Hand-over note after Tuesday's visit to the line-inspection company

They patrol power lines and pipelines, and they build and repair their own field equipment. Their multicopters hover well but lose half the day between sites. They want an electric unmanned compound helicopter: a drone that takes off and hovers on a rotor, and has wings and its own forward thrust for the transit. They plan to build 60 a year in their workshop, from made and bought parts.

What they need:

- Payload of 4.6 kg under the fuselage, on their gimbal's 50 x 50 mm pattern of M4 screws.
- 15.4 kg with battery, so 20 kg at take-off.
- 30 minutes of hover with full payload, and 100 km/h in transit.
- 50.4 V when fully charged, to suit the chargers they own. Their battery safety case allows a peak draw of 5,400 W.
- One person changes the battery at the roadside, with one hand tool at most.
- It travels in a van with nothing taken off. The space is 1.9 m long, 1.3 m wide between the wheel arches, and 0.55 m high under a shelf.
- A landing at 2.5 g with 20 kg, on rough ground, does no damage.
- If the main battery or the rotor's drive fails in flight, the pilot can still steer it down. They ask for at least one minute of control.
- It flies in light rain. It also stands in summer sun, where a dark skin reaches 70 °C.

Money: they aim at 12,000 euros for parts and outside work per aircraft, battery included. They have no budget for hard tooling, and they want to replace a broken part from their own shelf.

Processes and suppliers are open.

The designer's answer:

## What 20 kg asks of the rotor and the ground

A rotor of 2.63 m sweeps 5.43 m². Lifting 196 N takes 750 W in the ideal case. With blade drag and losses I estimate 1.5 kW, or 16 Nm at 900 rpm. A 2.0 m rotor would need 990 W ideal.

A 2.5 g landing is 20 x 9.81 x 2.5 = 490 N. With the centre of gravity an estimated 19 mm ahead of the mast, the tail takes 100 N and each front leg 195 N.

The rotor hovers at 960 rpm, since 900 would shake the frame (see the end of the check), and may reach 1,000. So wings and tail must not ring at 16 to 16.7 Hz.

## Fitting a big rotor into a short van

| Choice | Taken | Alternative, and why it loses |
|---|---|---|
| Cancelling rotor torque | Two wing-tip propellers, 1,080 mm apart, which also drive it forward | A 300 mm tail rotor clear of the disc makes it 514 + 1,315 + 300 = 2.1 m long |
| Rotor drive | 10:1 gear, 0.74 kg motor | Direct drive needs ten times the torque: about 7 kg of motor |
| Skins | Formed ASA sheet | Carbon lay-up is lighter, but 17 skins x 60 is 1,020 lay-ups a year, too much hand work for the price aim |
| Tail beam | Stock carbon tube, 45 x 43 mm | The ASA boom skin alone has a quarter of its stiffness (6.7e8 against 2.7e9 N mm²) |
| Wing spar | Stock carbon tube, 14 x 10 mm | Aluminium of that size puts the wing near 14 Hz, too close to the rotor |

The blades fold on their bolts. With the head turned across the fuselage they lie straight back, 1,200 mm behind the mast. The aircraft stands on two front legs and the tips of its inverted V-tail, so it needs no rear gear.

## Rotor, propellers and servos: need against supply

**Main rotor.** A 12-tooth pinion drives a 120-tooth wheel of module 1. Hover asks up to 18.6 Nm (see the check). The drive gives 22 Nm continuously and 27 Nm at peak, which loads the teeth with 27 / 0.06 = 450 N. A 40 Nm sprag freewheel in the wheel's hub lets the rotor run on when the motor stops.

**Blades.** Each pulls an estimated 4.1 kN at 1,000 rpm. The thrust bearing is rated 14 kN static, and the M6 spindle screw sees 4,100 / 20.1 = 204 MPa. The blade is spruce, with a brass rod in its nose that brings the weight forward against flutter.

**Propellers.** Hover's 18.6 Nm / 1.08 m asks 17 N from each, in opposite directions. That is 150 W ideal, against 0.8 Nm at 9,500 rpm, or 800 W. The 318 mm pitch advances 50 m/s at that speed, which leaves slip at 28 m/s.

**Blade pitch.** I allow 3 Nm per blade, so 100 N on each 30 mm pitch arm. Four servos share 200 N on 18 mm horns: 0.9 Nm each, against 1.2 rated and 3.5 at stall.

## Keeping tail and wings away from the rotor's beat

Two aluminium yokes, bonded on the boom tube 110 mm apart, are bolted between the side plates. A lattice brace joins the plates ahead of them. On landing the tube sees 100 N x 680 mm = 68 Nm, or 46 MPa.

The wing spar has EI = 130,000 x 1,368 = 1.78e8 N mm². With 0.36 kg at its tip, 473 mm out of the socket, it rings at about 18.8 Hz. An aluminium fitting bonded into its root takes the cross bolt, so the carbon stays undrilled.

The boom skin grows 90e-6 x 50 x 490 = 2.2 mm more than the carbon between 20 and 70 °C. It is therefore fixed only at the tail. Its front spigot slides on the tube, and the skin ends 5 mm short of the side plates.

## Materials and processes at 60 a year

| Pieces | Material | Process, and what it asks of the shape |
|---|---|---|
| Fuselage, boom, wing and fin skins | ASA, 1.2 and 1.0 mm | Formed over moulds; fuselage and boom split on the centre plane, with 2° draft |
| Ribs, straps, nacelles, caps | PA12 | Powder printed; follows the curved skins without tooling |
| Side plates, deck, bulkhead | Aluminium 6061-T6, 1.9 mm | Cut flat |
| Bearing blocks, gear case | Aluminium 6061-T6 | Milled; pocket corners have a cutter's radius |
| Hub, grips, swash rings | Aluminium 7075-T6 | Turned and milled |
| Mast, spindle | 42CrMo4 | Turned, ground |
| Wheel; pinion | 42CrMo4; 16MnCr5 | Hobbed, hardened |
| Blades | Spruce, 6061-T6 root plates, brass rod | Routed, bonded, pinned |
| Battery cover and floor | Aluminium 5052-H32, 0.76 mm | Cut; the cover is bent |
| Battery and swashplate guides | Acetal | Milled |

Motors, servos, controllers, autopilot, bearings, ball links, carbon tubes and propellers are bought.

## A battery that slides out through the nose

Hover draws about 55 A, and up to 68 A at the heavier mass and higher rotor speed found below. Half an hour then takes 34 Ah. Twelve 3.5 Ah cells in parallel give 42 Ah, which leaves 8 Ah, just under a fifth, in reserve; eleven give 38.5. Twelve groups in series reach 50.4 V.

The pack runs on two rails into a blind-mate socket. Two catches on its handle hook behind the bulkhead.

## Cables and the power that must survive

5,400 W from a spent pack at 39 V is 138 A, so plugs are rated 160 A and the pack manager 150 A. An arming plug in the left skin parts the pack from everything.

Servos and autopilot also have a 0.85 Ah backup battery. Servo leads run under the gear case and up behind the pylon, away from the motor.

## Building it and getting back in

The mast goes into the wing block first. Pedestal, gear case, wheel, motor plate and top block stack on it, and the side plates close the frame. Deck, fuselage, boom, legs, tail, head and wings follow.

The boom comes off by four bolts through plugged holes in the left skin. Taking a wing off is slower: battery, belly cover and payload plate come out first.

## Check against the brief

| Target | Verdict |
|---|---|
| 60 a year | To be tested in the first batch; no piece needs hard tooling |
| 4.6 kg on 50 x 50 M4 | Pattern met, and lifting 4.6 kg continuously met by estimate (see hover). The plate lies inside the belly, about 100 mm above its cover, so the cover has an opening of 140 x 120 mm under it. Missed for a gimbal taller than about 100 mm: the ground is 129 mm below the plate, and a hard landing takes 9 mm of that before the runner touches. Such a gimbal needs longer legs and fins, for which the van leaves 550 - 495 = 55 mm. A lower one stays inside the belly and sees out only downward, through the opening; to look ahead or sideways it must hang below the cover, which also takes longer legs and fins. Question to the buyer: how tall and wide is it? |
| 15.4 kg, 20 kg at take-off | Missed: estimated 17.9 and 22.5 kg. This is the price of ASA, aluminium and spruce. Question to the buyer: may it fly, and be landing-tested, at 22.5 kg? |
| 30 min hover, full payload | Met by estimate: at the 960 rpm set below the pack lasts 42 / 68 h = 37 min, and hover needs up to 18.6 Nm against 22 continuous. A 0.54 kg motor would give 16 Nm, too little even at 20 kg, where this speed asks up to (1,500 + 170) / 100.5 = 16.6 Nm. So the motor's stator is 48 mm long instead of 35, and it weighs about 0.54 x 22 / 16 = 0.74 kg |
| 100 km/h | To be tested; the propellers give about 34 N there at 60 per cent efficiency, less 1.9 N for each Nm of rotor torque they cancel. Drag and rotor torque at that speed have to be worked out first |
| 50.4 V | Met: 12 x 4.2 V |
| 5,400 W peak | To be tested; all drives at peak could ask for more, so the controllers' input is limited to 3,000 W for the rotor and 1,000 W for each propeller. With 300 W for servos and electronics that makes 5,300 W |
| Battery change | Met: one hatch screw, then by hand |
| Van | Met: 1,714 x 1,150 x 495 mm in a space of 1,900 x 1,300 x 550, blades folded and level, propellers upright. Straps, which are not in the model yet, must hold them so: one round both blades and the boom, and one from each propeller to its wing |
| 2.5 g landing | To be tested at 20 kg: 153 MPa in the legs at their bolts, about 380 MPa in a fin spar if one fin takes the whole tail load and its skins carry none of it. The keel's runner touches at a little over 2 g. At 22.5 kg the stresses are 172 and about 430 MPa, and the runner touches sooner |
| One minute of control | To be tested; 0.85 Ah lasts about 2 min even with all servos stalled. A dead main battery also stops the propellers, and then only the fixed fins hold the heading. Whether the swashplate alone can steer it down must be worked out before that test |
| Light rain | To be tested; a slinger guards the top bearing, but some damp enters round the mast, and spray can enter by the belly's opening, which needs a skirt round the gimbal, to be drawn once its size is known |
| 70 °C skin | The growth of boom and wing skins is taken up. Wing skins tied to their spar at both ends would hold back 90e-6 x 50 x 415 = 1.9 mm, so they slide on the nacelle's stub and end 3 mm short of its shoulder, and the middle rib slides on the spar; only the root rib is bonded to both. That bond, and all stiffness when hot, are to be tested. Still open are the fin skins, bonded at both ends to parts on the aluminium spar, which holds back (90 - 23)e-6 x 50 x 323 = 1.1 mm, and the fuselage skin, tied to the deck at rear lugs and bulkhead, 473 mm apart: 1.6 mm. Before release, buckling and bond stress there must be worked out, or one end of each set free |
| 12,000 euros | Not costed; formed skins, stock tubes and spruce blades serve it, but only a priced parts list can show it, and that is due before release |
| Parts from their own shelf | Met for bolted units such as blades, legs, wings and boom; missed for single skins of fuselage, wings and boom, which are bonded, so the shelf must hold those units whole |

The weakest point is vibration. I estimate the tail's first sideways mode at 21.7 Hz and the wings' lowest at 18.6 Hz, above the rotor's 16.7. At 900 rpm one shared mode would lie only about 4 per cent under the blades' 30 Hz beat. Hover is therefore set at 960 rpm, where the beat is 32 Hz and 10 per cent clear; the extra blade drag takes at most 0.17 kW, so hover needs up to 18.6 Nm and 68 A, and the pack lasts 42 / 68 h = 37 min. The first aircraft gets a tap test of tail and wings before it flies, with the wing skins free to slide, since that may lower the 18.6 Hz. It must also confirm the 10 per cent, which rests on an estimated mode.

## Two questions to the buyer

The answers on take-off mass and on the gimbal's size hold up the release. Longer legs and fins for a taller gimbal are not in the model that follows.

design.py (build123d, millimetres) builds the pieces and their assembly, and ends with product, the parts list, where each made piece names the folder of its shop programs. Part 1 of 5:

FILE: design.py
"""GT20 compound helicopter drone. x forward, y left, z up; the origin lies on the floor under the mast."""

import functools
import math
from bisect import bisect
from itertools import accumulate

from build123d import *


# ---------------------------------------------------------------- skin
WALL, FOIL_WALL = 1.2, 1.0  # pod and boom; wings and fins
SEAM, BOND = 0.8, 0.1  # gap round a cover; glue line
STRAP_HALF, STRAP_WALL, STRAP_RIB = 9, 1.2, (2, 4)  # the strips behind the centre seams, and the rib along each
DRAFT = 2
# Rows: x, half width, bottom, top, height of the widest line, fullness above it, fullness below it
POD = ((-475, 43, 208, 326, 272, 2.6, 3.6), (-385, 49, 202, 325, 268, 2.6, 3.6), (-300, 58, 184, 323, 260, 2.6, 3.4),
       (-268, 62, 166, 322, 256, 2.6, 3.2), (-228, 68, 106, 321, 250, 2.6, 2.9), (-190, 74, 58, 320, 244, 2.6, 2.9),
       (-150, 79, 39, 319, 236, 2.6, 3.0), (-80, 85, 29, 317, 222, 2.6, 3.0), (30, 91, 21, 312, 200, 2.7, 3.0),
       (150, 94, 16, 303, 170, 2.8, 3.0), (240, 93, 13, 288, 140, 2.8, 3.0), (305, 90, 11, 266, 118, 2.8, 2.9),
       (365, 82, 12, 239, 102, 2.7, 2.7), (422, 68, 18, 204, 92, 2.5, 2.4), (468, 50, 37, 164, 88, 2.3, 2.2),
       (497, 31, 57, 131, 86, 2.2, 2.1), (509, 16, 71, 108, 86, 2.1, 2.1), (514, 6, 80, 94, 86, 2.0, 2.0))
BOOM = ((-1000, 20, 289, 340, 313, 2.6, 2.6), (-930, 23, 281, 337, 308, 2.6, 2.6), (-800, 28, 259, 332, 296, 2.6, 2.6),
        (-700, 32, 247, 329, 288, 2.6, 2.6), (-560, 37, 238, 325, 281, 2.6, 2.6), (-460, 39, 232, 322, 277, 2.6, 2.6),
        (-325, 39, 230, 320, 275, 2.6, 2.6))
STATIONS = {POD: 44, BOOM: 14}
BOOM_END, BOOM_ROOT = -978, -340
# Mast fairing and antenna shelf: half plans (x, y) at their foot, inside the pod, and at their top
TOWER_Z, TOWER_BLEND, LID = (280, 390), 10, 2
TOWER = (((-318, 0), (-314, 13), (-98, 46), (-72, 68), (82, 68), (110, 48), (205, 33), (223, 12), (225, 0)),
         ((-112, 0), (-110, 10), (-48, 26), (-35, 42), (37, 42), (54, 27), (95, 20), (105, 9), (106, 0)))
SHELF_Z = (268, 315)
SHELF = (((60, 0), (62, 52), (196, 52), (240, 31), (251, 12), (253, 0)),
         ((70, 0), (72, 36), (184, 35), (217, 21), (225, 9), (226, 0)))
VENT_AT, VENT = (103, 357), (36, 8)
ANTENNA_X, ANTENNA_D, LEAD_Y = 205, 34, 8
# Outlines of the covers from the side (x, z)
SEAM_R, KEEL_Z = 3.5, 27
TAIL_EDGE = ((-466, 345), (-434, 280), (-402, 226), (-364, 184), (-364, -20), (-500, -20), (-500, 345))
BELLY_EDGE = ((-420, 228), (-258, 214), (-253, 205), (-135, 203), (-110, 207), (97, 215), (205, 80), (199, 71), (259, -20), (-420, -20))
CHIN_EDGE = ((281, -20), (308, 57), (381, 58), (386, 68), (540, 72), (540, -20))
HATCH_EDGE = ((274, 300), (247, 256), (267, 233), (277, 226), (354, 116), (368, 113), (378, 104), (440, 98), (540, 97), (540, 300))
BELLY_SCREWS = ((-190, 191), (168, 108))  # x, z
HATCH_SCREW_X, CAMERA_AT, CAMERA_DIP, CAMERA_D = 276, (464, 0, 31), 35, 14
BLISTER, BLISTER_BOND = ((396, 12, 12.8), (410, 12, 12), (476, 8, 26.5)), 0.25  # round the camera: x, half width, bottom; its glue line
CHIN_POSTS, TONGUE_Z, KEEPER_SCREWS = (310, 425), 105, (471, 483)

# ---------------------------------------------------------------- wings, nacelles, tail, legs
WING_Z, INCIDENCE = 214, 2.5
WING = ((78, 88, 210, 29), (335, 133, 146, 23), (352, 136, 127, 22), (496, 161, 100, 19))  # y, leading edge, chord, thickness
SPAR_X, SPAR_SWEEP, SPAR_D, SPAR_BORE, SPAR_FIT = 35, 10, 14, 10, 13.95
SPAR_FROM, SPAR_TO, SPAR_BOLT, SOCKET_TO = 9, 528, 22, 75  # along the spar
SPAR_TUBE, SPAR_SPIGOT, SPAR_CHAMFER = 500, 30, 1  # the carbon tube's length; its root fitting's spigot and lead-ins
WING_SKIN_GAP = 3  # the skins grow in the sun, so they slide on the nacelle's stub and end short of its shoulder
MID_RIB_Y, WIRE_WAY, WIRE_BEHIND, HOSE_AHEAD = 290, 9, 17, 16
WING_PLUG_D, WING_PLUG, WING_SOCKET, WING_SOCKET_SCREWS = 10.8, (66, 92), (52, 74), (56, 64)  # along the spar
WING_PLUG_Z, JOINER_AT, JOINER = WING_Z - 0.73, 84, (5.8, 10, 6)  # the hose joiner's body and barbs
PITOT_Y, PITOT_D, PITOT_LENGTH = -220, 4, 65
PROP_Y, PROP_X, PROP_D, PROP_PITCH, PROP_HUB = 540, 192, 343, 318, 12
PROP_POSE = {1: -9, -1: -44}
# Nacelle rows: x, shift outward, half width, half height
NACELLE = ((90, 0, 31.5, 28), (115, 0, 34, 32), (140, 0, 35, 33.5), (165, 0, 33.5, 32.5), (184, 0, 30, 30))
TAIL_CONE = ((28, 13, 12, 2), (48, 7, 21, 13), (70, 2, 28, 22), (89.8, 0, 31.5, 28))
NACELLE_WALL, TRACTION_X, LAMP_X = 1.6, 147, 80
TRACTION_PCD, CROSS_PCD, FIREWALL_T = 25, 49, 4
FIN_Y, FIN_DROP = 8, 43
FIN = ((0, -783, 160, 17), (385, -957, 82, 12))  # span, leading edge, chord, thickness
FIN_SHOE = ((399, -964, 79, 11), (409, -972, 72, 8), (414, -984, 52, 3))
FIN_SKIN_FROM, FIN_SPAR_D, FIN_SPAR_WALL = 62, 10, 1.5
FIN_SPAR_TIP, FIN_RIBS = (8.2, 42), (145, 230)  # diameter and length of the end in the shoe; spans of the ribs
FIN_SPAR = ((-848, 40), (-985, 392))  # x, span
FIN_Z = FIN_SHOE[-1][0] * math.sin(math.radians(FIN_DROP)) + FIN_SHOE[-1][3] / 2 * math.cos(math.radians(FIN_DROP))
TAIL_SCREWS = [(x, y) for x in (-905, -835) for y in (-7, 7)]
HUMP_X, HUMP_TOP, BEACON_X, BEACON_TOP = -855, 346, -960, 350
LEG_T, LEG_Z, LEG_DROP, LEG_BEND_R, LEG_FLAT, LEG_LENGTH, SOLE = 7.94, 18.8, 4.5, 20, 30, 246, 1.8
LEG_ROOT, LEG_TIP = (242, 282), (279, 295)
LEG_PLAN = ((LEG_ROOT[0], 0), (LEG_ROOT[1], 0), (LEG_ROOT[1], 30), (LEG_TIP[1], LEG_LENGTH), (LEG_TIP[0], LEG_LENGTH), (LEG_ROOT[0], 30))
LEG_BOLTS = [(x, y) for x in (250, 268) for y in (-16, 16)]
RUNNER_Z = 9  # the keel's runner, which lands before the nose

# ---------------------------------------------------------------- central unit
PLATE, PAYLOAD_T, FRAME_Y, DECK_Z = 1.9, 3.04, 26, 200
DECK_TOP, FIREWALL_X = DECK_Z + PLATE, TRACTION_X - PLATE
BULKHEAD_X, TRAY_Z = 283, 84
HARD_POINT_Y, HARD_POINT_BOLTS = 26, [(y, 40) for y in (-20, 20)]
MAST_D, MAST_FOOT, MAST_TOP = 12, 212, 469
B6901, B6801, B3800, B6805, B626 = (12, 24, 6), (12, 21, 5), (10, 19, 7), (25, 37, 7), (6, 19, 6)  # ball bearings: bore, outside, width
SPRAG, THRUST, GE12 = (12, 20, 12), (10, 24, 9), (12, 22, 7)
MODULE, WHEEL_TEETH, PINION_TEETH, SHIFT, BACKLASH = 1, 120, 12, 0.4, 0.08
MOTOR_X = MODULE * (WHEEL_TEETH + PINION_TEETH) / 2
WHEEL_Z, WHEEL_FACE, WHEEL_WEB, WHEEL_HUB_D, WHEEL_PCD = 262, 10, 3, 32, 40
PINION_FACE, PINION_BOSS, PINION_SCREW, PINION_TURN = 12, (10, 10), 17, 180 / PINION_TEETH
MOTOR_PLATE_Z, BLOCK_T, TOP_BLOCK_Z, COLLAR_Z = 284, 7.5, 332.5, 350
MOTOR_Z, MOTOR_PCD, MOTOR_SHAFT, MOTOR_PILOT = MOTOR_PLATE_Z + BLOCK_T, 30, 6, 14
# The gear case is closed by the motor plate, and stands on a pedestal round the mast
CASE_Z, CASE_SPLIT, CASE_TOP, CASE_WALL, CASE_R, CASE_NOSE = 253, 271.5, 277.5, 2, 62.2, 15.5
CASE_EAR, CASE_EARS, CASE_DOWELS = 7, (70, 125, 180, 235, 290), (97, 263)
COUNTER_Z, COUNTER_RELIEF = 254.5, (14, 0.5)  # the bearing under the pinion, and the room under its inner ring
NECK_FRONT, FILLER_R = 86, 22  # the motor plate's front, and the facet for the filler screw, from the motor's axis
PEDESTAL_Z, PEDESTAL, PEDESTAL_FLANGE, PEDESTAL_SCREWS = 220.5, (16, 19, 22), (42, 3), (-17, 17)  # bore, pilots, outside; diameter, thickness
SERVO_X, SERVO_Z, SERVO_CASE, SERVO_HOLES, SERVO_FLANGE = 18.5, 312, (20, 40), (10, 48), 2.5  # standard-size servo
SERVO_SHAFT, HORN, HORN_FACE = 10, 18, 11.5
SERVO_GLAND, LEAD_WAY = (4, 3, 22.4), (5, 4)  # the lead's gland on the case's end: across, high, below the flange; its channel in the top block
SERVO_SCREWS = [(s * SERVO_X + u * SERVO_HOLES[0] / 2, SERVO_Z + v * SERVO_HOLES[1] / 2) for s in (1, -1) for u in (1, -1) for v in (1, -1)]
PLATE_SCREW_Z, TOP_SCREW_Z = SERVO_Z - SERVO_HOLES[1] / 2, SERVO_Z + SERVO_HOLES[1] / 2
FRAME_SCREWS = [(-13, 215), (17, 215), *((x, PLATE_SCREW_Z) for x in (-34, 0, 50)), *((x, TOP_SCREW_Z) for x in (-34, 0))]
BAR_T, BRACE_Z, BRACE_X, BRACE_BAR = 6.35, 294.5, (-200, -84), 4  # plate for struts and brace; the brace between the side plates, ahead of the boom's spar
BRACE_SCREWS = [(x, BRACE_Z) for x in BRACE_X]
# Two struts and the deck make a truss from the pylon to the bulkhead, which carries the legs
STRUT, STRUT_W, NOSE_Y, NOSE_T, NOSE_TOP = ((80, PLATE_SCREW_Z), (262, 208)), 7, 52, 8, 214
NOSE_BOLTS, NOSE_SCREWS = [(y, STRUT[1][1]) for y in (-45, -21, 21, 45)], [(BULKHEAD_X - NOSE_T / 2, y) for y in (-33, -8, 8, 33)]
CROSS_BLOCK_X, DECK_REAR = -184, -202
CROSS_SCREWS = [(CROSS_BLOCK_X, 212), (CROSS_BLOCK_X, 228)]
# A stock carbon tube in the boom carries the tail, and is bolted between the side plates by two yokes
BOOM_SPAR, BOOM_SPAR_AT, BOOM_SPAR_RISE = (45, 43, 650), (-212, 258), 4  # outside, bore, length; x and z of its front end; degrees
YOKE_AT, YOKE_PITCH = (5, 115), 52  # along the spar; from a yoke's lower bolt to its upper one
YOKE_T, YOKE_D, YOKE_BAR, YOKE_FILLET, YOKE_CHAMFER = 10, 48, 8, 2.5, 0.5
BOOM_BOLTS = [(BOOM_SPAR_AT[0] - s * math.cos(a) + up * math.sin(a), BOOM_SPAR_AT[1] + s * math.sin(a) + up * math.cos(a))
              for a in [math.radians(BOOM_SPAR_RISE)] for s in YOKE_AT for up in (-YOKE_PITCH / 2, YOKE_PITCH / 2)]
SPIGOT_LAP, SPIGOT_STRAPS, SPIGOT_WALL = 20, 65, 2.5  # its rim under the skin; its straps behind the seams; its end wall
SPIGOT_AT, SPIGOT_HUB, SPIGOT_PLAY = 126, 10, 0.3  # its hub: the front, along the spar; length; play on the spar
CRADLE_X, CRADLE_T, CRADLE_TOP = (-820, -852), 12, 318  # the tail plug's two ribs round the spar: front faces, thickness, top
ACCESS_D = 10
COUPLER, COUPLERS = (6.4, -351, -335), [(y, 307) for y in (6, -6)]  # the tail's antenna leads part here
EAR_AT, EAR_OUT, EAR_T = 63, 14, 8  # the deck's outer bolts: along the spar, ahead of it, and the ear's thickness
TIE_X, TIE_Z, TIE_ROOM = 40, (235, 247), (2.7, 5.2)  # cable ties through a side plate, with room inside and outside it
LEAD_TIE_AT, LEAD_TIE_W, LEAD_PITCH = (-48, 312), 8.5, 2.7  # the tie round the servos' leads behind the pylon: x and z, width; from lead to lead
BLOCK_SCREWS = [(x, y) for x in (-12, 16) for y in (-19, 19)]
CROSS_FOOT = [(CROSS_BLOCK_X - 9, y) for y in (-20, 20)]
LUG_SCREWS = [(BELLY_SCREWS[0][0], 52), (122, 64)]
GUIDE_X, GUIDE_T, GUIDE_SCREWS, HALL_X = -41, 5, (-5, 5), 29
WEB_X, WEB_SCREWS = GUIDE_X + PLATE, [(-13, TOP_SCREW_Z), (13, TOP_SCREW_Z), *((y, PLATE_SCREW_Z) for y in (-13, 0, 13))]
MAIN_ESC, WING_ESC, RECORDER = ((-95, 0), (90, 42, 24)), ((-42, 49), (64, 30, 12)), ((-122, 46), (52, 28, 16))  # middle, size
AUTOPILOT = ((368, 0), (72, 62, 24))
REGULATOR, BACKUP = ((223, 0), (52, 40, 18)), ((-122, -46), (56, 30, 15))
BOARD_AT, BOARD, BOARD_POST = (136, 0), (112, 110, 1.6), 8
BOARD_HOLES = [(u * (BOARD[0] / 2 - 5), v * (BOARD[1] / 2 - 5)) for u in (1, -1) for v in (1, -1)]
# Plugs on the main board, from its middle
PLUGS = {"plus": (33, -41), "minus": (40, -17), "regulator": (-49, -21), "servo bus": (43, -3), "left": (-38, -7), "right": (-38, -43), "autopilot": (48, 17), "speed": (19, 50),
         **{f"servo {k + 1}": (-38 + 14.5 * k, 49) for k in range(4)}, **{f"lamp {k + 1}": (29 + 9 * k, 50) for k in range(2)},
         **{f"bus {k + 1}": (-45, 7 + 8 * k) for k in range(4)}}
# The arming plug is pulled from outside, through the left skin: x and z, the plug's section, and the y of the socket's mouth
ARMING_AT, ARMING_SIZE, ARMING_MOUTH = (-232, 258), (26, 12), 58
ARMING_SCREWS = [(ARMING_AT[0] + u * 11, ARMING_AT[1]) for u in (1, -1)]

# ---------------------------------------------------------------- battery: 12S12P, cells across the pack in three layers
CELL_D, CELL_PITCH, MODULES, MODULE_H = 18.6, 19, 6, 57.6
PACK_X, PACK_Z, PACK_Y, PACK_SHEET, PACK_BEND_R = -158, 165, 67, 0.76, 1
MODULE_LENGTH = 4 * CELL_PITCH
PACK_FRONT = PACK_X + MODULES * MODULE_LENGTH
MODULE_X = [PACK_X + (k + 0.5) * MODULE_LENGTH for k in range(MODULES)]
RAIL_Z, RAIL_H, RAIL_T, RAIL_Y = PACK_Z + CELL_PITCH / 2, 11, 3.04, PACK_Y + PACK_SHEET
RAIL_SCREWS = [x + u * CELL_PITCH for x in MODULE_X for u in (-1, 1)]
CAP_SCREWS = [PACK_X - 5, PACK_FRONT + 7]
PACK_VENT_D, PACK_VENTS = 3, [(x + 6 * i, PACK_Z - 0.5 - 6 * j) for x in MODULE_X for i in range(-5, 6) for j in range(5)]
CAP_SEAMS, CAP_FOOT = (10, 30), (10, 16, 1.6)  # from the front cap's back; its foot round the case: length, height, wall
PIVOT_X, HANDLE_AT, HANDLE_D = 319, (363, 156), 10  # the bar stands a finger clear of the cap
LATCH_Z, BARB, LATCH_PLAY = RAIL_Z - 4, 3.5, 1  # the catch lies under the pivot's line, so that the pack's pull shuts it
LATCH_BUSH, LATCH_GAP = (6, 12, 1), 0.7  # barrel, flange and its thickness; room for the wave washer
# Each module's poles lie on its top, one at each side; a liner and an air gap part them and their links from the cover
MODULE_TOP, POLE_Y, POLE, STRAP_W, STRAP_T, LINK_LENGTH = PACK_Z + MODULE_H / 2, 45, (60, 22, 0.3), 20, 0.8, 56
LINER_T, LINER_GAP = 0.5, 0.8
PACK_TOP, PACK_BOTTOM = MODULE_TOP + POLE[2] + STRAP_T + LINER_GAP + LINER_T + PACK_SHEET, MODULE_TOP - MODULE_H - LINER_T - PACK_SHEET
BAY_X, BAY_Y, BAY_W, BAY_LENGTH, PAYLOAD_Z = 53, 68.2, 7.8, 284, 132
BAY_SCREWS, BAY_POSTS = (-130, -45, 45, 130), (-95, 95)  # from the middle of a guide
PAYLOAD_WINDOW = (140, 120, 12)  # the belly's opening under the payload plate: length, width, corner radius
PACK_SOCKET_SCREWS = [(PACK_X - 15, y) for y in (-12, 12)]

# ---------------------------------------------------------------- rotor head and swashplate
HUB_Z, AZIMUTH, PITCH = 478, 38, 3
HUB_D, HUB_HALF, HUB_STEM, HUB_FLAT, HUB_DROP, HUB_BOLT = 26, 26, 14, 12, 42, 21
SPINDLE_D, DAMPER = 10, (10, 16, 3)
GRIP_D, GRIP_FLAT, GRIP_FROM, GRIP_SLOT, GRIP_TO, BLADE_BOLT = 32, 13, 27.5, 68, 128, 115
THRUST_AT, SHIM = 38, 2.5
GRIP_THREAD, GRIP_RELIEF, GRIP_NUT, GRIP_NUT_FLATS = (26, 1), 2, 3, 30  # the nut that closes a grip: thread M26 x 1, its relief, flange, across flats
SPINDLE_HALF = THRUST_AT + THRUST[2] + SHIM + B3800[2]
ARM_SCREWS, ARM_SEAT, ARM_FLAT, ARM_T, PITCH_RADIUS = (53, 61), (46, 68), 14.5, 4, 30  # the screws lie outboard of the thrust bearing
ROTOR_R, CHORD, LEAD, BLADE_T, TRAILING, ROOT_T, ROOT_W, HEEL, BLADE_BUSH = 1315, 72, 20, 9.9, 0.9, 14, 34, 36, 10
# Two plates are bonded and pinned on each root
CORE_T, DOUBLER_TIP, ROOT_PINS, ROOT_PIN_D = ROOT_T - 2 * (PLATE + BOND), (95, 12), (35, 75), 4
# A brass rod in each blade's nose brings its weight forward to 27 per cent of the chord, so that it does not flutter below 1,500 rpm
NOSE_ROD, NOSE_GROOVE, NOSE_ROD_AT = (5.5, 1025), (5.6, 4.763), (ROTOR_R - BLADE_BOLT - 20, 5.5 - LEAD, -0.3)
SWASH_Z, UPPER_BALLS, LOWER_BALLS, SWASH_POST, PIN_D = 416, 24, 42, 31, 3
BALL_D, BALL_NECK, BALL_TOP, LINK_END, SERVO_ROD, PITCH_ROD = 6, 4.5, 3.5, 15, 78, 48
DRIVER_DROP, DRIVER_ARM, DRIVER_T, KNUCKLE = 35, 27, 6, 12
BUSH_D, BUSH_FLANGE, BUSH_LENGTH = 4.5, 0.5, 6.7

THREAD_PITCH = {2.5: 0.45, 3: 0.5, 4: 0.7, 5: 0.8, 6: 1.0, 8: 1.25, GRIP_THREAD[0]: GRIP_THREAD[1]}
CLEAR = {2.5: 2.9, 3: 3.4, 4: 4.5, 5: 5.5, 6: 6.6}
LEAD_IN, SINK_D, SINK_D4 = 0.4, 6.8, 9
PRESS, SPRAG_PRESS = 0.015, 0.04  # a bearing's seat is so much under its ring, as N7; the freewheel's carries torque
SLIP = 0.03  # play of a seat that slides, or is bonded with retaining compound
PILOT, INSERT = 2.3, (4, 5)  # for 2.9 tapping screws; heat-set insert M3
X, Y, Z = Vector(1, 0, 0), Vector(0, 1, 0), Vector(0, 0, 1)
CUT, COMMON = Mode.SUBTRACT, Mode.INTERSECT
UP, DOWN = (Align.CENTER, Align.CENTER, Align.MIN), (Align.CENTER, Align.CENTER, Align.MAX)
SIDES = (1, -1)


# ================================================================ modelling helpers
def at(point, z=Z, x=None):
    """A place at point whose z looks along z."""
    return Location(Plane(Vector(point), x_dir=x, z_dir=z))


def polar(radius, angle, z=0.0):
    return Vector(radius * math.cos(math.radians(angle)), radius * math.sin(math.radians(angle)), z)


def outline(points, radius=0.0):
    """A closed sketch through points (u, v) or (u, v, corner radius)."""
    with BuildSketch() as sketch:
        with BuildLine():
            Polyline(*[p[:2] for p in points], close=True)
        make_face()
        for p in points:
            if r := p[2] if len(p) > 2 else radius:
                fillet(sketch.vertices().sort_by_distance((*p[:2], 0))[0], r)
    return sketch.sketch.face()


def both_sides(points):
    """The points of a left half, then those of the right half."""
    return [*points, *((p[0], -p[1], *p[2:]) for p in points[::-1] if p[1])]


def across(face, y0=0.0, y1=200.0):
    """A side view (x, z) drawn out from y0 to y1."""
    return Solid.extrude(Plane.XZ.offset(-y0) * face, (0, y1 - y0, 0))


def block(x0, x1, y0, y1, z0, z1):
    return Solid.make_box(x1 - x0, y1 - y0, z1 - z0, Plane((x0, y0, z0)))


def rod(a, b, d):
    return Solid.make_cylinder(d / 2, (Vector(b) - Vector(a)).length, Plane(Vector(a), z_dir=Vector(b) - Vector(a)))


def turned(points):
    """A profile (radius, z) revolved about z."""
    return Solid.revolve(Face(Wire.make_polygon([(r, 0, z) for r, z in points])), 360, Axis.Z)


def ring(bore, outside, z0, z1):
    return turned([(bore / 2, z0), (outside / 2, z0), (outside / 2, z1), (bore / 2, z1)])


def drill(d, depth, above=0.0):
    """A drilled hole with its point, down from each current location."""
    add(turned([(0, above), (d / 2, above), (d / 2, -depth), (0, -depth - 0.3 * d)]), mode=CUT)


def bore(d, depth, above=0.0):
    """A hole with a flat floor, or right through, down from each current location."""
    add(Solid.make_cylinder(d / 2, depth + above, Plane((0, 0, -depth))), mode=CUT)


def seat(d, depth):
    """A bored seat with its lead-in."""
    add(turned([(0, 0), (d / 2 + LEAD_IN, 0), (d / 2, -LEAD_IN), (d / 2, -depth), (0, -depth)]), mode=CUT)


def tap(size, depth):
    """A blind metric thread, and the core hole under it."""
    bore(size, depth)
    drill(size - THREAD_PITCH[size], depth + 3 * THREAD_PITCH[size])


# ================================================================ the skin
def even(rows, count):
    """Rows at even steps, on curves that pass through the given ones and never overshoot them."""
    steps = [math.hypot(b[0] - a[0], max(abs(v - u) for u, v in zip(a[1:4], b[1:4]))) for a, b in zip(rows, rows[1:])]
    rates = [[(v - u) / h for u, v in zip(a, b)] for a, b, h in zip(rows, rows[1:], steps)]
    slopes = [rates[0], *([2 * p * q / (p + q) if p * q > 0 else 0 for p, q in zip(a, b)] for a, b in zip(rates, rates[1:])), rates[-1]]
    out = []
    for i in range(count):
        s, k = i * sum(steps) / (count - 1), 0
        while k < len(steps) - 1 and s > steps[k]:
            s, k = s - steps[k], k + 1
        t, h = s / steps[k], steps[k]
        out.append([(1 + 2 * t) * (1 - t) ** 2 * a + t * (1 - t) ** 2 * h * p + t * t * (3 - 2 * t) * b + t * t * (t - 1) * h * q
                    for a, b, p, q in zip(rows[k], rows[k + 1], slopes[k], slopes[k + 1])])
    return out


def quarter(x, half, high, mid, power, count=9):
    """A quarter of a section, from its widest line to the centre plane, which it meets with draft."""
    lean = math.copysign(math.tan(math.radians(DRAFT)) * half, high)
    fine = [(math.cos(k * math.pi / 400) ** (2 / power) if k < 200 else 0, math.sin(k * math.pi / 400) ** (2 / power)) for k in range(201)]
    run, out = [0, *accumulate(math.dist(a, b) for a, b in zip(fine, fine[1:]))], []
    for k in range(count + 1):
        s = run[-1] * k / count
        i = min(bisect(run, s) - 1, 199)
        wide, rise = (a + (b - a) * (s - run[i]) / (run[i + 1] - run[i]) for a, b in zip(fine[i], fine[i + 1]))
        out.append(Vector(x, half * wide, mid + (high - lean * wide) * rise))
    return out


@functools.cache
def sections(rows, inset=0.0):
    """The left half's sections from keel to crown, each a little past the centre plane, inset under the skin."""
    net = [quarter(x, half, z0 - mid, mid, below)[:0:-1] + quarter(x, half, z1 - mid, mid, above)
           for x, half, z0, z1, mid, above, below in even(rows, STATIONS[rows])]
    out = []
    for i, row in enumerate(net):
        line = []
        for j, p in enumerate(row):
            along = net[min(i + 1, len(net) - 1)][j] - net[max(i - 1, 0)][j]
            line.append(p + along.cross(row[min(j + 1, len(row) - 1)] - row[max(j - 1, 0)]).normalized() * inset)
        if i in (0, len(net) - 1):
            line = [Vector(row[0].X + (inset if i == 0 else -inset), p.Y, p.Z) for p in line]
        past = [a + (a - b) * max(1, (2 + inset) / b.Y) for a, b in ((line[0], line[1]), (line[-1], line[-2]))]
        out.append([past[0], *line, past[1]])
    return out


def smooth(points):
    return Edge.make_spline([Vector(p) for p in points], parameters=list(range(len(points))))


@functools.cache
def hull(rows, inset=0.0):
    """The left half of the pod or the boom as a solid."""
    return Solid.make_loft([Wire([smooth(line), Edge.make_line(line[-1], line[0])]) for line in sections(rows, inset)])


def on_skin(rows, start, way):
    """The place where a line from start meets the skin; its z looks outward."""
    point, normal = min(hull(rows).faces().sort_by(SortBy.AREA)[-1].find_intersection_points(Axis(start, way)), key=lambda hit: (hit[0] - Vector(start)).length)
    normal = normal if normal.dot(way) < 0 else -normal
    return Plane(point, z_dir=normal if start[1] else Vector(normal.X, 0, normal.Z))


def flipped(plane):
    """The same place on the right side."""
    return Plane((plane.origin.X, -plane.origin.Y, plane.origin.Z), z_dir=(plane.z_dir.X, -plane.z_dir.Y, plane.z_dir.Z))


def plan(plans, heights, z, inset):
    """The fairing's or the shelf's half plan at height z, inset square to its sloping walls."""
    corners = lambda h: [Vector(*a, h) + (Vector(*b) - Vector(*a)) * ((h - heights[0]) / (heights[1] - heights[0])) for a, b in zip(*plans)]
    here, above, walls = corners(z), corners(z + 1), []
    for a, b, c, d in zip(here, here[1:], above, above[1:]):
        inward = (b - a).cross(Z).normalized()
        walls.append((a + inward * inset * math.hypot(1, ((c + d - a - b) / 2).dot(inward)), b - a))
    walls = [(Vector(0, -4 - inset, z), X), *walls, (Vector(0, -4 - inset, z), X)]
    return [p + u * ((q - p).cross(v).Z / u.cross(v).Z) for (p, u), (q, v) in zip(walls, walls[1:])]


def rounded_plan(points, radius):
    with BuildLine() as line:
        FilletPolyline(*points, radius=radius)
        Line(points[-1], points[0])
    return line.wire()


@functools.cache
def tower(inset=0.0):
    """The left half of the mast fairing; it stands a little higher than its lid."""
    heights = (TOWER_Z[0] - inset, TOWER_Z[1] + 5 + inset)
    return Solid.make_loft([rounded_plan(plan(TOWER, TOWER_Z, z, inset), r - inset) for z, r in zip(heights, (14, 7))], ruled=True)


@functools.cache
def shelf(inset=0.0):
    """The left half of the antenna shelf; its top falls outward by the draft."""
    foot, top = plan(SHELF, SHELF_Z, SHELF_Z[0] - inset, inset), plan(SHELF, SHELF_Z, SHELF_Z[1] - inset, inset)
    top = [p - Z * p.Y * math.tan(math.radians(DRAFT)) for p in top]
    return Solid.make_loft([rounded_plan(foot, 14 - inset), rounded_plan(top, 10 - inset)], ruled=True)


@functools.cache
def fuselage(inset=0.0):
    """The left half of the pod, with the mast fairing and the antenna shelf blended into it."""
    pod, fairing, step = ((body & block(-600, 600, -3, 200, 0, 500)).solid() for body in (hull(POD, inset), tower(inset), shelf(inset)))
    whole = pod.fuse(fairing.fuse(step).solid()).solid()
    back = whole.faces().filter_by(GeomType.BSPLINE).sort_by(SortBy.AREA)[-1]
    foot = [e for e in back.edges() for p in [e @ 0.5] if p.Y > -2.99 and -330 < p.X < 260 and p.Z > 200]
    return whole.fillet(TOWER_BLEND + inset, foot)


@functools.cache
def pod_skin():
    return (hull(POD) - hull(POD, WALL)).solid()


def cover(edge, gap=0.0):
    """A cover's outline from the side, or with gap the opening that takes it."""
    face = outline(edge, SEAM_R)
    return Face(face.outer_wire().offset_2d(gap)) if gap else face


def station(rows, y):
    """Leading edge, chord and thickness of a wing or fin at span y."""
    k = min(max(bisect([r[0] for r in rows], y), 1), len(rows) - 1)
    return (y, *(a + (b - a) * (y - rows[k - 1][0]) / (rows[k][0] - rows[k - 1][0]) for a, b in zip(rows[k - 1][1:], rows[k][1:])))


def naca(u):
    """Half the thickness of a NACA four-digit section of thickness 1, at the share u of its chord."""
    return 5 * (0.2969 * math.sqrt(u) - 0.126 * u - 0.3516 * u ** 2 + 0.2843 * u ** 3 - 0.1036 * u ** 4)


CHORD_SHARES = [(k / 12) ** 2 for k in range(13)]


def foil_points(y, lead, chord, thick, inset):
    """The upper line of a section: the room inside the skins is a sharp airfoil, and the skin lies on it."""
    grow = FOIL_WALL - inset
    core = [Vector(lead - FOIL_WALL - (chord - 2 * FOIL_WALL) * u, y, (thick - 2 * FOIL_WALL) * naca(u)) for u in CHORD_SHARES]
    ways = [Z, *((b - a).normalized() for a, b in zip(core, core[2:])), (core[-1] - core[-2]).normalized()]
    points = [p + Y.cross(t) * grow for p, t in zip(core, ways)]
    if grow < 0:
        points[-1] = core[-1] + X * grow / ways[-1].Z
    return points


def foil(row, inset=0.0):
    """The edges of a section's upper half, from the leading to the trailing edge."""
    top = foil_points(*row, inset)
    if inset > FOIL_WALL:  # ribs and plugs end short of the trailing edge
        upper = smooth(top).trim(0, 0.88)
        return [upper, Edge.make_line(upper @ 1, ((upper @ 1).X, row[0], 0))]
    return [smooth(top), *([Edge.make_line(top[-1], (row[1] - row[2] + inset, row[0], 0))] if inset < FOIL_WALL else [])]


def airfoil(row, inset=0.0):
    return [edge for upper in foil(row, inset) for edge in (upper, upper.mirror(Plane.XY))]


def ruled(outlines):
    """A solid ruled from outline to outline, edge by edge."""
    walls = [Face.make_surface_from_curves(e, f) for a, b in zip(outlines, outlines[1:]) for e, f in zip(a, b)]
    return Solid(Shell([*walls, Face(Wire(outlines[0])), Face(Wire(outlines[-1]))])).fix()


def stations(rows, y0, y1):
    return [station(rows, y) for y in (y0, *(r[0] for r in rows[1:-1] if y0 < r[0] < y1), y1)]


def panel(rows, y0, y1, inset=0.0):
    """A wing or fin from span y0 to y1 as a solid."""
    return ruled([airfoil(row, inset) for row in stations(rows, y0, y1)])


def foil_skin(rows, y0, y1):
    """The upper skin of a wing or fin, down to the glue line."""
    pairs = [(foil(row), foil(row, FOIL_WALL)[0]) for row in stations(rows, y0, y1)]
    skin = ruled([[*outer, inner, Edge.make_line(outer[0] @ 0, inner @ 0), Edge.make_line(outer[1] @ 1, inner @ 1)] for outer, inner in pairs])
    return skin.split(Plane.XY.offset(BOND)).solid()


def pod_of(rows, inset=0.0, past=0.0):
    """A nacelle or its tail cone about the left propeller's axis."""
    rows = [(rows[0][0] - past, *rows[0][1:]), *rows[1:-1], (rows[-1][0] + past, *rows[-1][1:])]
    return Solid.make_loft([Wire.make_ellipse(wide - inset, high - inset, Plane((x, PROP_Y + out, WING_Z), x_dir=Y, z_dir=X)) for x, out, wide, high in rows])


def spar_way(side=1):
    return polar(1, side * (90 - SPAR_SWEEP))


def on_spar(s, side=1, behind=0.0, z=WING_Z):
    return Vector(SPAR_X - behind, 0, z) + spar_way(side) * s


def ahead_of_spar(s, out, side=1):
    """The point (x, y) at s along a spar and out ahead of it."""
    return tuple(on_spar(s, side) + polar(out, -side * SPAR_SWEEP))[:2]


def wing_place(side):
    """Where a wing lies: turned about its spar to the angle of incidence."""
    return Pos(SPAR_X, 0, WING_Z) * Location((0, 0, 0), spar_way(side), -side * INCIDENCE) * Pos(-SPAR_X, 0, 0)


def fin_place(side):
    return Pos(0, side * FIN_Y, FIN_Z) * Rot(-FIN_DROP if side > 0 else 180 + FIN_DROP, 0, 0)


def fin_spar(d):
    """The room for a fin's spar."""
    return rod((*FIN_SPAR[0], 0), (*FIN_SPAR[1], 0), d + 2 * BOND)


@functools.cache
def wing_opening():
    y, lead, chord, thick = WING[0]
    upper = smooth([p + Z * u for p, u in zip(foil_points(60, lead + 4, chord + 6, thick + 2, 0), CHORD_SHARES)])
    lower = upper.mirror(Plane.XY)
    root = Face(Wire([upper, lower, Edge.make_tangent_arc(upper @ 1, upper % 1, lower @ 1)]))
    return Solid.extrude(root, Y * 50).moved(Pos(SPAR_X, 0, WING_Z) * Rot(0, -INCIDENCE, 0) * Pos(-SPAR_X - 0.2, 0, -0.6))


@functools.cache
def skin_places():
    """Where screws, the camera and the boom's bolts pass through the skins."""
    return {"belly": [on_skin(POD, (x, 200, z), -Y) for x, z in BELLY_SCREWS],
            "hatch": on_skin(POD, (HATCH_SCREW_X, 0, 400), -Z),
            "camera": Plane(CAMERA_AT, z_dir=X.rotate(Axis.Y, CAMERA_DIP)),
            "access": [on_skin(POD, (x, 200, z), -Y) for x, z in BOOM_BOLTS],
            "tail": [Plane(on_skin(BOOM, (x, y, 0), Z).origin, z_dir=on_skin(BOOM, (x, 0, 0), Z).z_dir) for x, y in TAIL_SCREWS if y > 0]}


def skin_edge(plane, inset):
    """The pod's left inner outline in a plane, as points."""
    cut = hull(POD, inset).faces().sort_by(SortBy.AREA)[-1].intersect(Face.make_rect(2000, 2000, plane))
    return [p for edge in cut.edges() for p in edge.positions([k / 400 for k in range(401)])]


# ================================================================ formed skins
def vent():
    with BuildSketch() as slot:
        with Locations(VENT_AT):
            SlotOverall(*VENT)
    return slot.sketch.face()


def arming_opening():
    with BuildSketch() as opening:
        with Locations(ARMING_AT):
            RectangleRounded(ARMING_SIZE[0] + 3, ARMING_SIZE[1] + 3, 3.5)
    return opening.sketch.face()


@functools.cache
def fuselage_half():
    kept = outline([(-490, KEEL_Z + SEAM), (530, KEEL_Z + SEAM), (530, TOWER_Z[1]), (-490, TOWER_Z[1])])
    kept = (kept - [cover(TAIL_EDGE), *(cover(edge, SEAM) for edge in (BELLY_EDGE, CHIN_EDGE, HATCH_EDGE))]).faces().sort_by(SortBy.AREA)[-1]
    with BuildPart() as half:
        add(fuselage())
        add(fuselage(WALL), mode=CUT)
        add(across(kept, BOND), mode=COMMON)
        add(wing_opening(), mode=CUT)
        add(across(vent()), mode=CUT)
    return half.part


def make_fuselage_left():
    with BuildPart() as half:
        add(fuselage_half())
        with Locations((ANTENNA_X, LEAD_Y, SHELF_Z[1])):
            bore(5, 5, 2)  # antenna lead
        with Locations(*skin_places()["access"]):
            bore(ACCESS_D, 4, 2)  # the boom's bolts come out through these
        add(across(arming_opening()), mode=CUT)
    return half.part


def make_fuselage_right():
    return mirror(fuselage_half(), Plane.XZ)


@functools.cache
def make_belly_left():
    with BuildPart() as half:
        add(pod_skin())
        add(across((cover(BELLY_EDGE) - cover(TAIL_EDGE)).face(), BOND), mode=COMMON)
        add(wing_opening(), mode=CUT)
        with BuildSketch():
            with Locations((BAY_X, 0)):
                RectangleRounded(*PAYLOAD_WINDOW)  # the gimbal looks out through this
        extrude(amount=80, mode=CUT)
        with Locations(*skin_places()["belly"]):
            bore(CLEAR[3], 4, 2)
    return half.part


def make_belly_right():
    return mirror(make_belly_left(), Plane.XZ)


def make_hatch():
    with BuildPart() as hatch:
        add(pod_skin())
        add(across(cover(HATCH_EDGE)), mode=COMMON)
        mirror(about=Plane.XZ)
        with Locations(skin_places()["hatch"]):
            bore(CLEAR[3], 4, 2)
    return hatch.part


def make_lower_nose():
    with BuildPart() as chin:
        add(pod_skin())
        add(across(cover(CHIN_EDGE)), mode=COMMON)
        mirror(about=Plane.XZ)
        with Locations(skin_places()["camera"]):
            bore(CAMERA_D + 0.5, 14, 4)
    return chin.part


@functools.cache
def make_boom_left():
    with BuildPart() as half:
        add(hull(BOOM))
        add(hull(BOOM, WALL), mode=CUT)
        add(block(BOOM_END, BOOM_ROOT, BOND, 100, 200, 400), mode=COMMON)
        with Locations(*skin_places()["tail"]):
            bore(CLEAR[3], 4, 2)
        with Locations(*[(x, LEAD_Y, 345) for x in (HUMP_X, BEACON_X)]):
            bore(5, 20)  # antenna leads
    return half.part


def make_boom_right():
    return mirror(make_boom_left(), Plane.XZ)


@functools.cache
def make_wing_skin_a():
    """The left wing's upper skin, and the right wing's lower one."""
    with BuildPart() as skin:
        add(foil_skin(WING, WING[0][0], WING[-1][0] - WING_SKIN_GAP))
    return skin.part


def make_wing_skin_b():
    with BuildPart() as skin:
        add(make_wing_skin_a().mirror(Plane.XZ))
        with Locations((station(WING, -PITOT_Y)[1] - 22, PITOT_Y, 20)):
            bore(4, 18)  # the airspeed hose on the right wing, a drain under the left one
    return skin.part


@functools.cache
def make_fin_skin_a():
    with BuildPart() as skin:
        add(foil_skin(FIN, FIN_SKIN_FROM, FIN[-1][0]))
    return skin.part


def make_fin_skin_b():
    return mirror(make_fin_skin_a(), Plane.XY)


def make_fairing_lid():
    with BuildPart() as lid:
        with BuildSketch():
            edge = [(p.X, p.Y) for p in plan(TOWER, TOWER_Z, TOWER_Z[1], 0)[1:-1]]
            add(outline(both_sides(edge), 7))
            with BuildSketch(mode=CUT):  # the mast's opening, with room for the guide
                Circle(29)
                with Locations((GUIDE_X + 9, 0)):
                    RectangleRounded(32, 22, 4)
            with Locations(*[(u * 31.5, v * 31) for u in SIDES for v in SIDES]):
                Circle(5, mode=CUT)
        extrude(amount=LID)
    return lid.part


# ================================================================ printed fittings, bonded into the skins
def insert_hole():
    bore(INSERT[0], INSERT[1] + 1.5, 1)
    bore(CLEAR[3], INSERT[1] + 5)


def liner():
    return hull(POD, WALL + BOND)


def seam_strap(layer, x0, x1, z0, z1):
    """A ribbed strip that is bonded behind a centre seam and laps both halves; layer gives the room inside the skin, less a depth."""
    with BuildPart() as strap:
        for half, depth in ((STRAP_HALF, STRAP_WALL), (STRAP_RIB[0] / 2, STRAP_WALL + STRAP_RIB[1])):
            add((layer(0) & block(x0, x1, 0, half, z0, z1)) - layer(depth))
        mirror(about=Plane.XZ)
    return strap.part


def crown_strap(x0, x1):
    return seam_strap(lambda depth: fuselage(WALL).moved(Pos(0, 0, -BOND - 1.5 * depth)), x0, x1, 295, TOWER_Z[1] - 2)


def belly_strap(x0, x1, top):
    return seam_strap(lambda depth: hull(POD, WALL + BOND + depth), x0, x1, 0, top)


def make_rear_crown_strap():
    return crown_strap(BOOM_ROOT + 6, -106)


def make_front_crown_strap():
    return crown_strap(100, ANTENNA_X - 6)


def make_rear_belly_strap():
    return belly_strap(-335, -150, 210)


def make_middle_belly_strap():
    return belly_strap(-149, BAY_X - PAYLOAD_WINDOW[0] / 2 - 1, 100)


def make_front_belly_strap():
    return belly_strap(BAY_X + PAYLOAD_WINDOW[0] / 2 + 1, 228, 100)


def boom_former(x0, x1):
    """Ribbed strips behind the boom's upper and lower seam, on a hoop that holds its halves in shape."""
    middle, layer = (x0 + x1) / 2, lambda depth: hull(BOOM, WALL + BOND + depth)
    with BuildPart() as former:
        add(block(x0, x1, 0, STRAP_HALF, 200, 400))
        add(block(middle - 5, middle + 5, 0, 100, 200, 400))
        add(layer(STRAP_WALL), mode=CUT)
        add(block(x0, x1, 0, STRAP_RIB[0] / 2, 200, 400))
        add(block(middle - STRAP_RIB[0] / 2, middle + STRAP_RIB[0] / 2, 0, 100, 200, 400))
        add(layer(STRAP_WALL + STRAP_RIB[1]), mode=CUT)
        add(layer(0), mode=COMMON)
        mirror(about=Plane.XZ)
    return former.part


def make_front_former():
    return boom_former(-612, BOOM_ROOT - 66)


def make_rear_former():
    return boom_former(-819, -613)


@functools.cache
def make_rear_lug_left():
    x, y = LUG_SCREWS[0]
    with BuildPart() as lug:
        with BuildSketch(Plane.YZ.offset(x - 12)):
            add(outline([(y - 7, DECK_TOP), (62, DECK_TOP), (62, 183), (90, 183), (90, 236), (70, 236), (62, 214), (y - 7, 214)]))
        extrude(amount=24)
        add(liner(), mode=COMMON)
        with Locations(at((x, y, DECK_TOP), -Z), skin_places()["belly"][0].offset(-WALL - BOND)):
            insert_hole()
    return lug.part


def make_rear_lug_right():
    return mirror(make_rear_lug_left(), Plane.XZ)


@functools.cache
def make_belly_lip_left():
    (x, y), screw = LUG_SCREWS[1], skin_places()["belly"][1].offset(-WALL - BOND)
    strip = outline([(98, 196), (191, 68), (222, 80), (134, 196), (134, 230), (110, 230), (110, 200)], 3)
    with BuildPart() as lip:
        add(across(strip, 60))
        add(hull(POD, WALL + 2.6), mode=CUT)
        with BuildSketch(Plane.YZ.offset(x - 9)):
            add(outline([(y - 7, DECK_TOP), (100, DECK_TOP), (100, 226), (84, 226), (76, 214), (y - 7, 214)]))
        extrude(amount=18)
        with Locations(screw):
            Cylinder(6, 16)
        add(liner(), mode=COMMON)
        with Locations(at((x, y, DECK_TOP), -Z), screw):
            insert_hole()
    return lip.part


def make_belly_lip_right():
    return mirror(make_belly_lip_left(), Plane.XZ)


def make_hatch_lug():
    screw = skin_places()["hatch"]
    with BuildPart() as lug:
        add(across(outline([(248, 300), (248, 277), (262, 270), (280, 261), (286, 272), (286, 300)]), 0, 14))
        add(liner(), mode=COMMON)
        mirror(about=Plane.XZ)
        with Locations(screw.offset(-WALL - BOND)):
            insert_hole()
    return lug.part

def make_hatch_tongue():
    with BuildPart() as tongue:
        add(block(490, 520, 0, 10, TONGUE_Z - 5, TONGUE_Z + 9))
        add(liner(), mode=COMMON)
        mirror(about=Plane.XZ)
        with Locations(at((490, 0, TONGUE_Z), -X)):
            add(turned([(0, 0), (3, 0), (3, 10), (1.8, 13), (0, 13)]))
    return tongue.part


def make_tongue_keeper():
    with BuildPart() as keeper:
        with BuildSketch(Plane.XZ):
            add(outline([(466, 0), (488, 0), (488, 26), (481, 26), (478, 9), (466, 9)]))
        extrude(amount=9, both=True)
        with Locations(at((488, 0, TONGUE_Z - TRAY_Z - PLATE), X)):
            bore(6.4, 14)
        with Locations(*[at((x, 0, 0), -Z) for x in KEEPER_SCREWS]):
            bore(PILOT, 9)
    return keeper.part


def chin_post(x, extra=None):
    with BuildPart() as post:
        with Locations((x, 0, 0)):
            Cylinder(5.5, TRAY_Z, align=UP)
        add(across(outline([(x - 12, 0), (x + 12, 0), (x + 12, 26 if extra is None else 38), (x - 12, 24 if extra is None else 32)]), -14, 14))
        if extra:
            add(extra)
        add(block(0, 600, 0, 50, 0, 100), mode=COMMON)
        add(liner(), mode=COMMON)
        mirror(about=Plane.XZ)
        with Locations((x, 0, TRAY_Z)):
            insert_hole()
    return post.part


def make_nose_post():
    return chin_post(CHIN_POSTS[0])


def make_camera_post():
    camera = skin_places()["camera"]
    with BuildPart() as post:
        add(chin_post(CHIN_POSTS[1], rod(camera.offset(4).origin, camera.offset(-24).origin, 20).fuse(block(CHIN_POSTS[1], CAMERA_AT[0] - 14, -3, 3, 0, 44))))
        with Locations(camera):
            bore(CAMERA_D + 2 * BOND, 20, 5)
            bore(6, 32)
    return post.part


def make_camera_blister():
    camera = skin_places()["camera"]
    with BuildPart() as blister:
        for x, half, low in BLISTER:
            with BuildSketch(Plane.YZ.offset(x)):
                add(outline([(-half - 16, low + 24), (-half, low, 10), (half, low, 10), (half + 16, low + 24)]))
        loft(ruled=True)
        split(bisect_by=camera.offset(-0.5), keep=Keep.BOTTOM)
        add(block(300, 500, 0, 50, 0, 100), mode=COMMON)
        add(hull(POD, -BLISTER_BOND), mode=CUT)
        mirror(about=Plane.XZ)
        with Locations(camera):
            bore(CAMERA_D + 2 * BOND, 20)
    return blister.part


def make_keel():
    """Closes the pod under the legs; their bolts pass through it and bear on the metal."""
    gap = outline([(200, 0), (320, 0), (320, KEEL_Z), (200, KEEL_Z)]) - [cover(BELLY_EDGE, SEAM), cover(CHIN_EDGE, SEAM)]
    with BuildPart() as keel:
        add(hull(POD))
        add(across(gap.face()), mode=COMMON)
        add(across(outline([(244, LEG_Z - 2), (254, RUNNER_Z, 8), (280, RUNNER_Z, 4), (285, LEG_Z - 2)]), 0, 10))
        bed = outline([(-1, LEG_Z - BOND), (LEG_FLAT - 2, LEG_Z - BOND), (90, LEG_Z - 5.2), (90, 40), (-1, 40)])
        add(Solid.extrude(Plane.YZ.offset(LEG_ROOT[0] - 0.5) * bed, X * (BULKHEAD_X + 4 - LEG_ROOT[0])), mode=CUT)
        mirror(about=Plane.XZ)
        with Locations(*[(x, y, LEG_Z) for x, y in LEG_BOLTS]):
            bore(8.4, 20)
    return keel.part


def leg_place(side):
    """The underside of a leg, from the end of its bend outward."""
    a, r = math.radians(LEG_DROP), LEG_BEND_R
    return Pos(0, side * (LEG_FLAT + r * math.sin(a)), LEG_Z - r * (1 - math.cos(a))) * Rot(-side * LEG_DROP, 0, 0)


def foot_middle(side):
    tip = (leg_place(side) * Pos(sum(LEG_TIP) / 2, side * LEG_LENGTH, 0)).position
    return Vector(tip.X - 2, tip.Y - side * 6, 0)


def make_foot():
    with BuildPart() as foot:
        for z, length, width in ((0, 29, 25), (2.5, 32, 28), (7, 31, 27), (10.5, 24, 20)):
            with BuildSketch(Plane.XY.offset(z)):
                RectangleRounded(length, width, 6)
        loft()
        middle = foot_middle(1).X
        tip = block(middle - 10.5, middle + 10.5, LEG_LENGTH - 40, LEG_LENGTH + BOND, -BOND, LEG_T + BOND).moved(Pos(-foot_middle(1)) * leg_place(1))
        add(tip.split(Plane.XY.offset(SOLE - BOND)), mode=CUT)
    return foot.part


def boom_spar_place(s=0.0):
    """The place at s along the boom's spar; its z looks aft, and its x to the left."""
    return at((BOOM_SPAR_AT[0], 0, BOOM_SPAR_AT[1]), (-X).rotate(Axis.Y, BOOM_SPAR_RISE), Y) * Pos(0, 0, s)


def make_boom_spigot():
    """Closes the root of the boom's skin and centres it on the spar. It slides there, since the skin grows in the sun and the carbon does not."""
    hub = boom_spar_place(SPIGOT_AT) * Rot(180, 0, 0)
    with BuildPart() as spigot:
        add(block(BOOM_ROOT - SPIGOT_LAP, BOOM_ROOT, 0, 100, 200, 400))
        add(block(BOOM_ROOT - SPIGOT_STRAPS, BOOM_ROOT, 0, STRAP_HALF, 200, 400))
        add(hull(BOOM, WALL + BOND), mode=COMMON)
        add(hull(BOOM, WALL + BOND + STRAP_WALL) & block(BOOM_ROOT - 70, BOOM_ROOT - SPIGOT_WALL, -20, 100, 200, 400), mode=CUT)
        mirror(about=Plane.XZ)
        with Locations(hub):
            Cylinder(BOOM_SPAR[0] / 2 + 2, SPIGOT_HUB, align=DOWN)
            seat(BOOM_SPAR[0] + SPIGOT_PLAY, SPIGOT_HUB)
        with Locations(*[at((BOOM_ROOT, y, z), X) for y, z in COUPLERS]):
            Cylinder(COUPLER[0] / 2 + 2, 6, align=DOWN)
            bore(COUPLER[0] + 2 * BOND, 6)
    return spigot.part


def make_boom_yoke():
    """A ring that is bonded on the boom's spar, with a bar above and below for a bolt through both side plates."""
    with BuildPart() as yoke:
        with BuildSketch() as section:
            Circle(YOKE_D / 2)
            with Locations(*[(0, v * YOKE_PITCH / 2) for v in SIDES]):
                Rectangle(2 * FRAME_Y, YOKE_BAR)
            fillet(section.vertices().filter_by(lambda p: abs(p.X) < YOKE_D / 2 - 1), YOKE_FILLET)
        extrude(amount=YOKE_T / 2, both=True)
        chamfer(yoke.edges().filter_by(Axis.Y).filter_by(lambda e: abs(e.center().X) > YOKE_D / 2), YOKE_CHAMFER)
        with Locations((0, 0, YOKE_T / 2)):
            seat(BOOM_SPAR[0] + 2 * BOND, YOKE_T)
        with Locations(*[at((FRAME_Y, v * YOKE_PITCH / 2, 0), X) for v in SIDES]):
            bore(CLEAR[4], 2 * FRAME_Y)
    return yoke.part


def make_tail_plug():
    """The boom's end cap, with the bed inside the boom that the fins are screwed to, and the cradle for the spar's end."""
    places, end = [p.offset(-WALL - BOND) for p in skin_places()["tail"]], [(-992, 345), (-991, 312), (-984, 280)]
    with BuildPart() as plug:
        add(across(outline([(BOOM_END - 2, 250), (-820, 250), (-820, 284), (-930, 304), (-966, 308), (-966, 350), (BOOM_END - 2, 350)])))
        add(hull(BOOM, WALL + 2.3) & block(BOOM_END + 1, -800, -20, 100, 200, 400), mode=CUT)
        with Locations(*places):
            Cylinder(5, 18)
        add([block(x - CRADLE_T, x, 0, 100, 250, CRADLE_TOP) for x in CRADLE_X])
        add(hull(BOOM, WALL + BOND), mode=COMMON)
        add(hull(BOOM) & across(outline([(BOOM_END - BOND, 280), (BOOM_END - BOND, 345), *end])))
        add(hull(BOOM, 4) & across(outline([(BOOM_END + 4, 280), (BOOM_END + 4, 345), *((x + 2, z) for x, z in end)]), -20), mode=CUT)
        with Locations(*places):
            insert_hole()
        mirror(about=Plane.XZ)
        with Locations(boom_spar_place(BOOM_SPAR[2] + BOND)):
            bore(BOOM_SPAR[0] + 2 * BOND, 60)
            bore(BOOM_SPAR[1] - 2, 0, 10)
    return plug.part


def fin_pocket(front, rear):
    """A pocket in a fin's root between two shares of its chord."""
    rims = []
    for y, lead, chord, thick in stations(FIN, 30, FIN_SKIN_FROM + 30):
        top = [(lead - u * chord, y, thick * naca(u) - 2.8) for u in (front, (front + rear) / 2, rear)]
        rims.append(Wire.make_polygon([*top, *((x, y, -z) for x, y, z in top[::-1])]))
    return Solid.make_loft(rims, ruled=True)


def make_tail_saddle():
    """The roots of both fins in one piece that is bonded and screwed under the boom."""
    places = skin_places()["tail"]
    root = panel(FIN, 4, FIN_SKIN_FROM - BOND).fuse(panel(FIN, FIN_SKIN_FROM - 2, FIN_SKIN_FROM + 22, FOIL_WALL + BOND))
    root = root - [fin_spar(FIN_SPAR_D), fin_pocket(0.07, 0.24), fin_pocket(0.38, 0.72)]
    with BuildPart() as saddle:
        add(across(outline([(-922, 290), (-922, 276), (-908, 271), (-828, 257), (-808, 258), (-808, 280)], 2), 0, 15))
        add(root.moved(fin_place(1)))
        add(block(-1000, -700, 0, 200, 150, 400), mode=COMMON)
        add(hull(BOOM, -BOND), mode=CUT)
        with Locations(*[p.offset(3.5) for p in places]):
            bore(CLEAR[3], 6)
            bore(6.4, 0, 15)
        mirror(about=Plane.XZ)
    return saddle.part


def make_fin_shoe():
    """The rounded tip of a fin, on which the aircraft stands."""
    tip = FIN[-1][0]
    with BuildPart() as shoe:
        add(ruled([airfoil(row) for row in (station(FIN, tip + BOND), *FIN_SHOE)]))
        add(panel(FIN, tip - 22, tip + 2, FOIL_WALL + BOND))
        add(fin_spar(FIN_SPAR_TIP[0]), mode=CUT)
    return shoe.part


def fin_rib(span):
    """Ties both skins to the spar."""
    with BuildPart() as rib:
        add(panel(FIN, span - 3, span + 3, FOIL_WALL + BOND))
        add(fin_spar(FIN_SPAR_D), mode=CUT)
    return rib.part


def make_upper_fin_rib():
    return fin_rib(FIN_RIBS[0])


def make_lower_fin_rib():
    return fin_rib(FIN_RIBS[1])
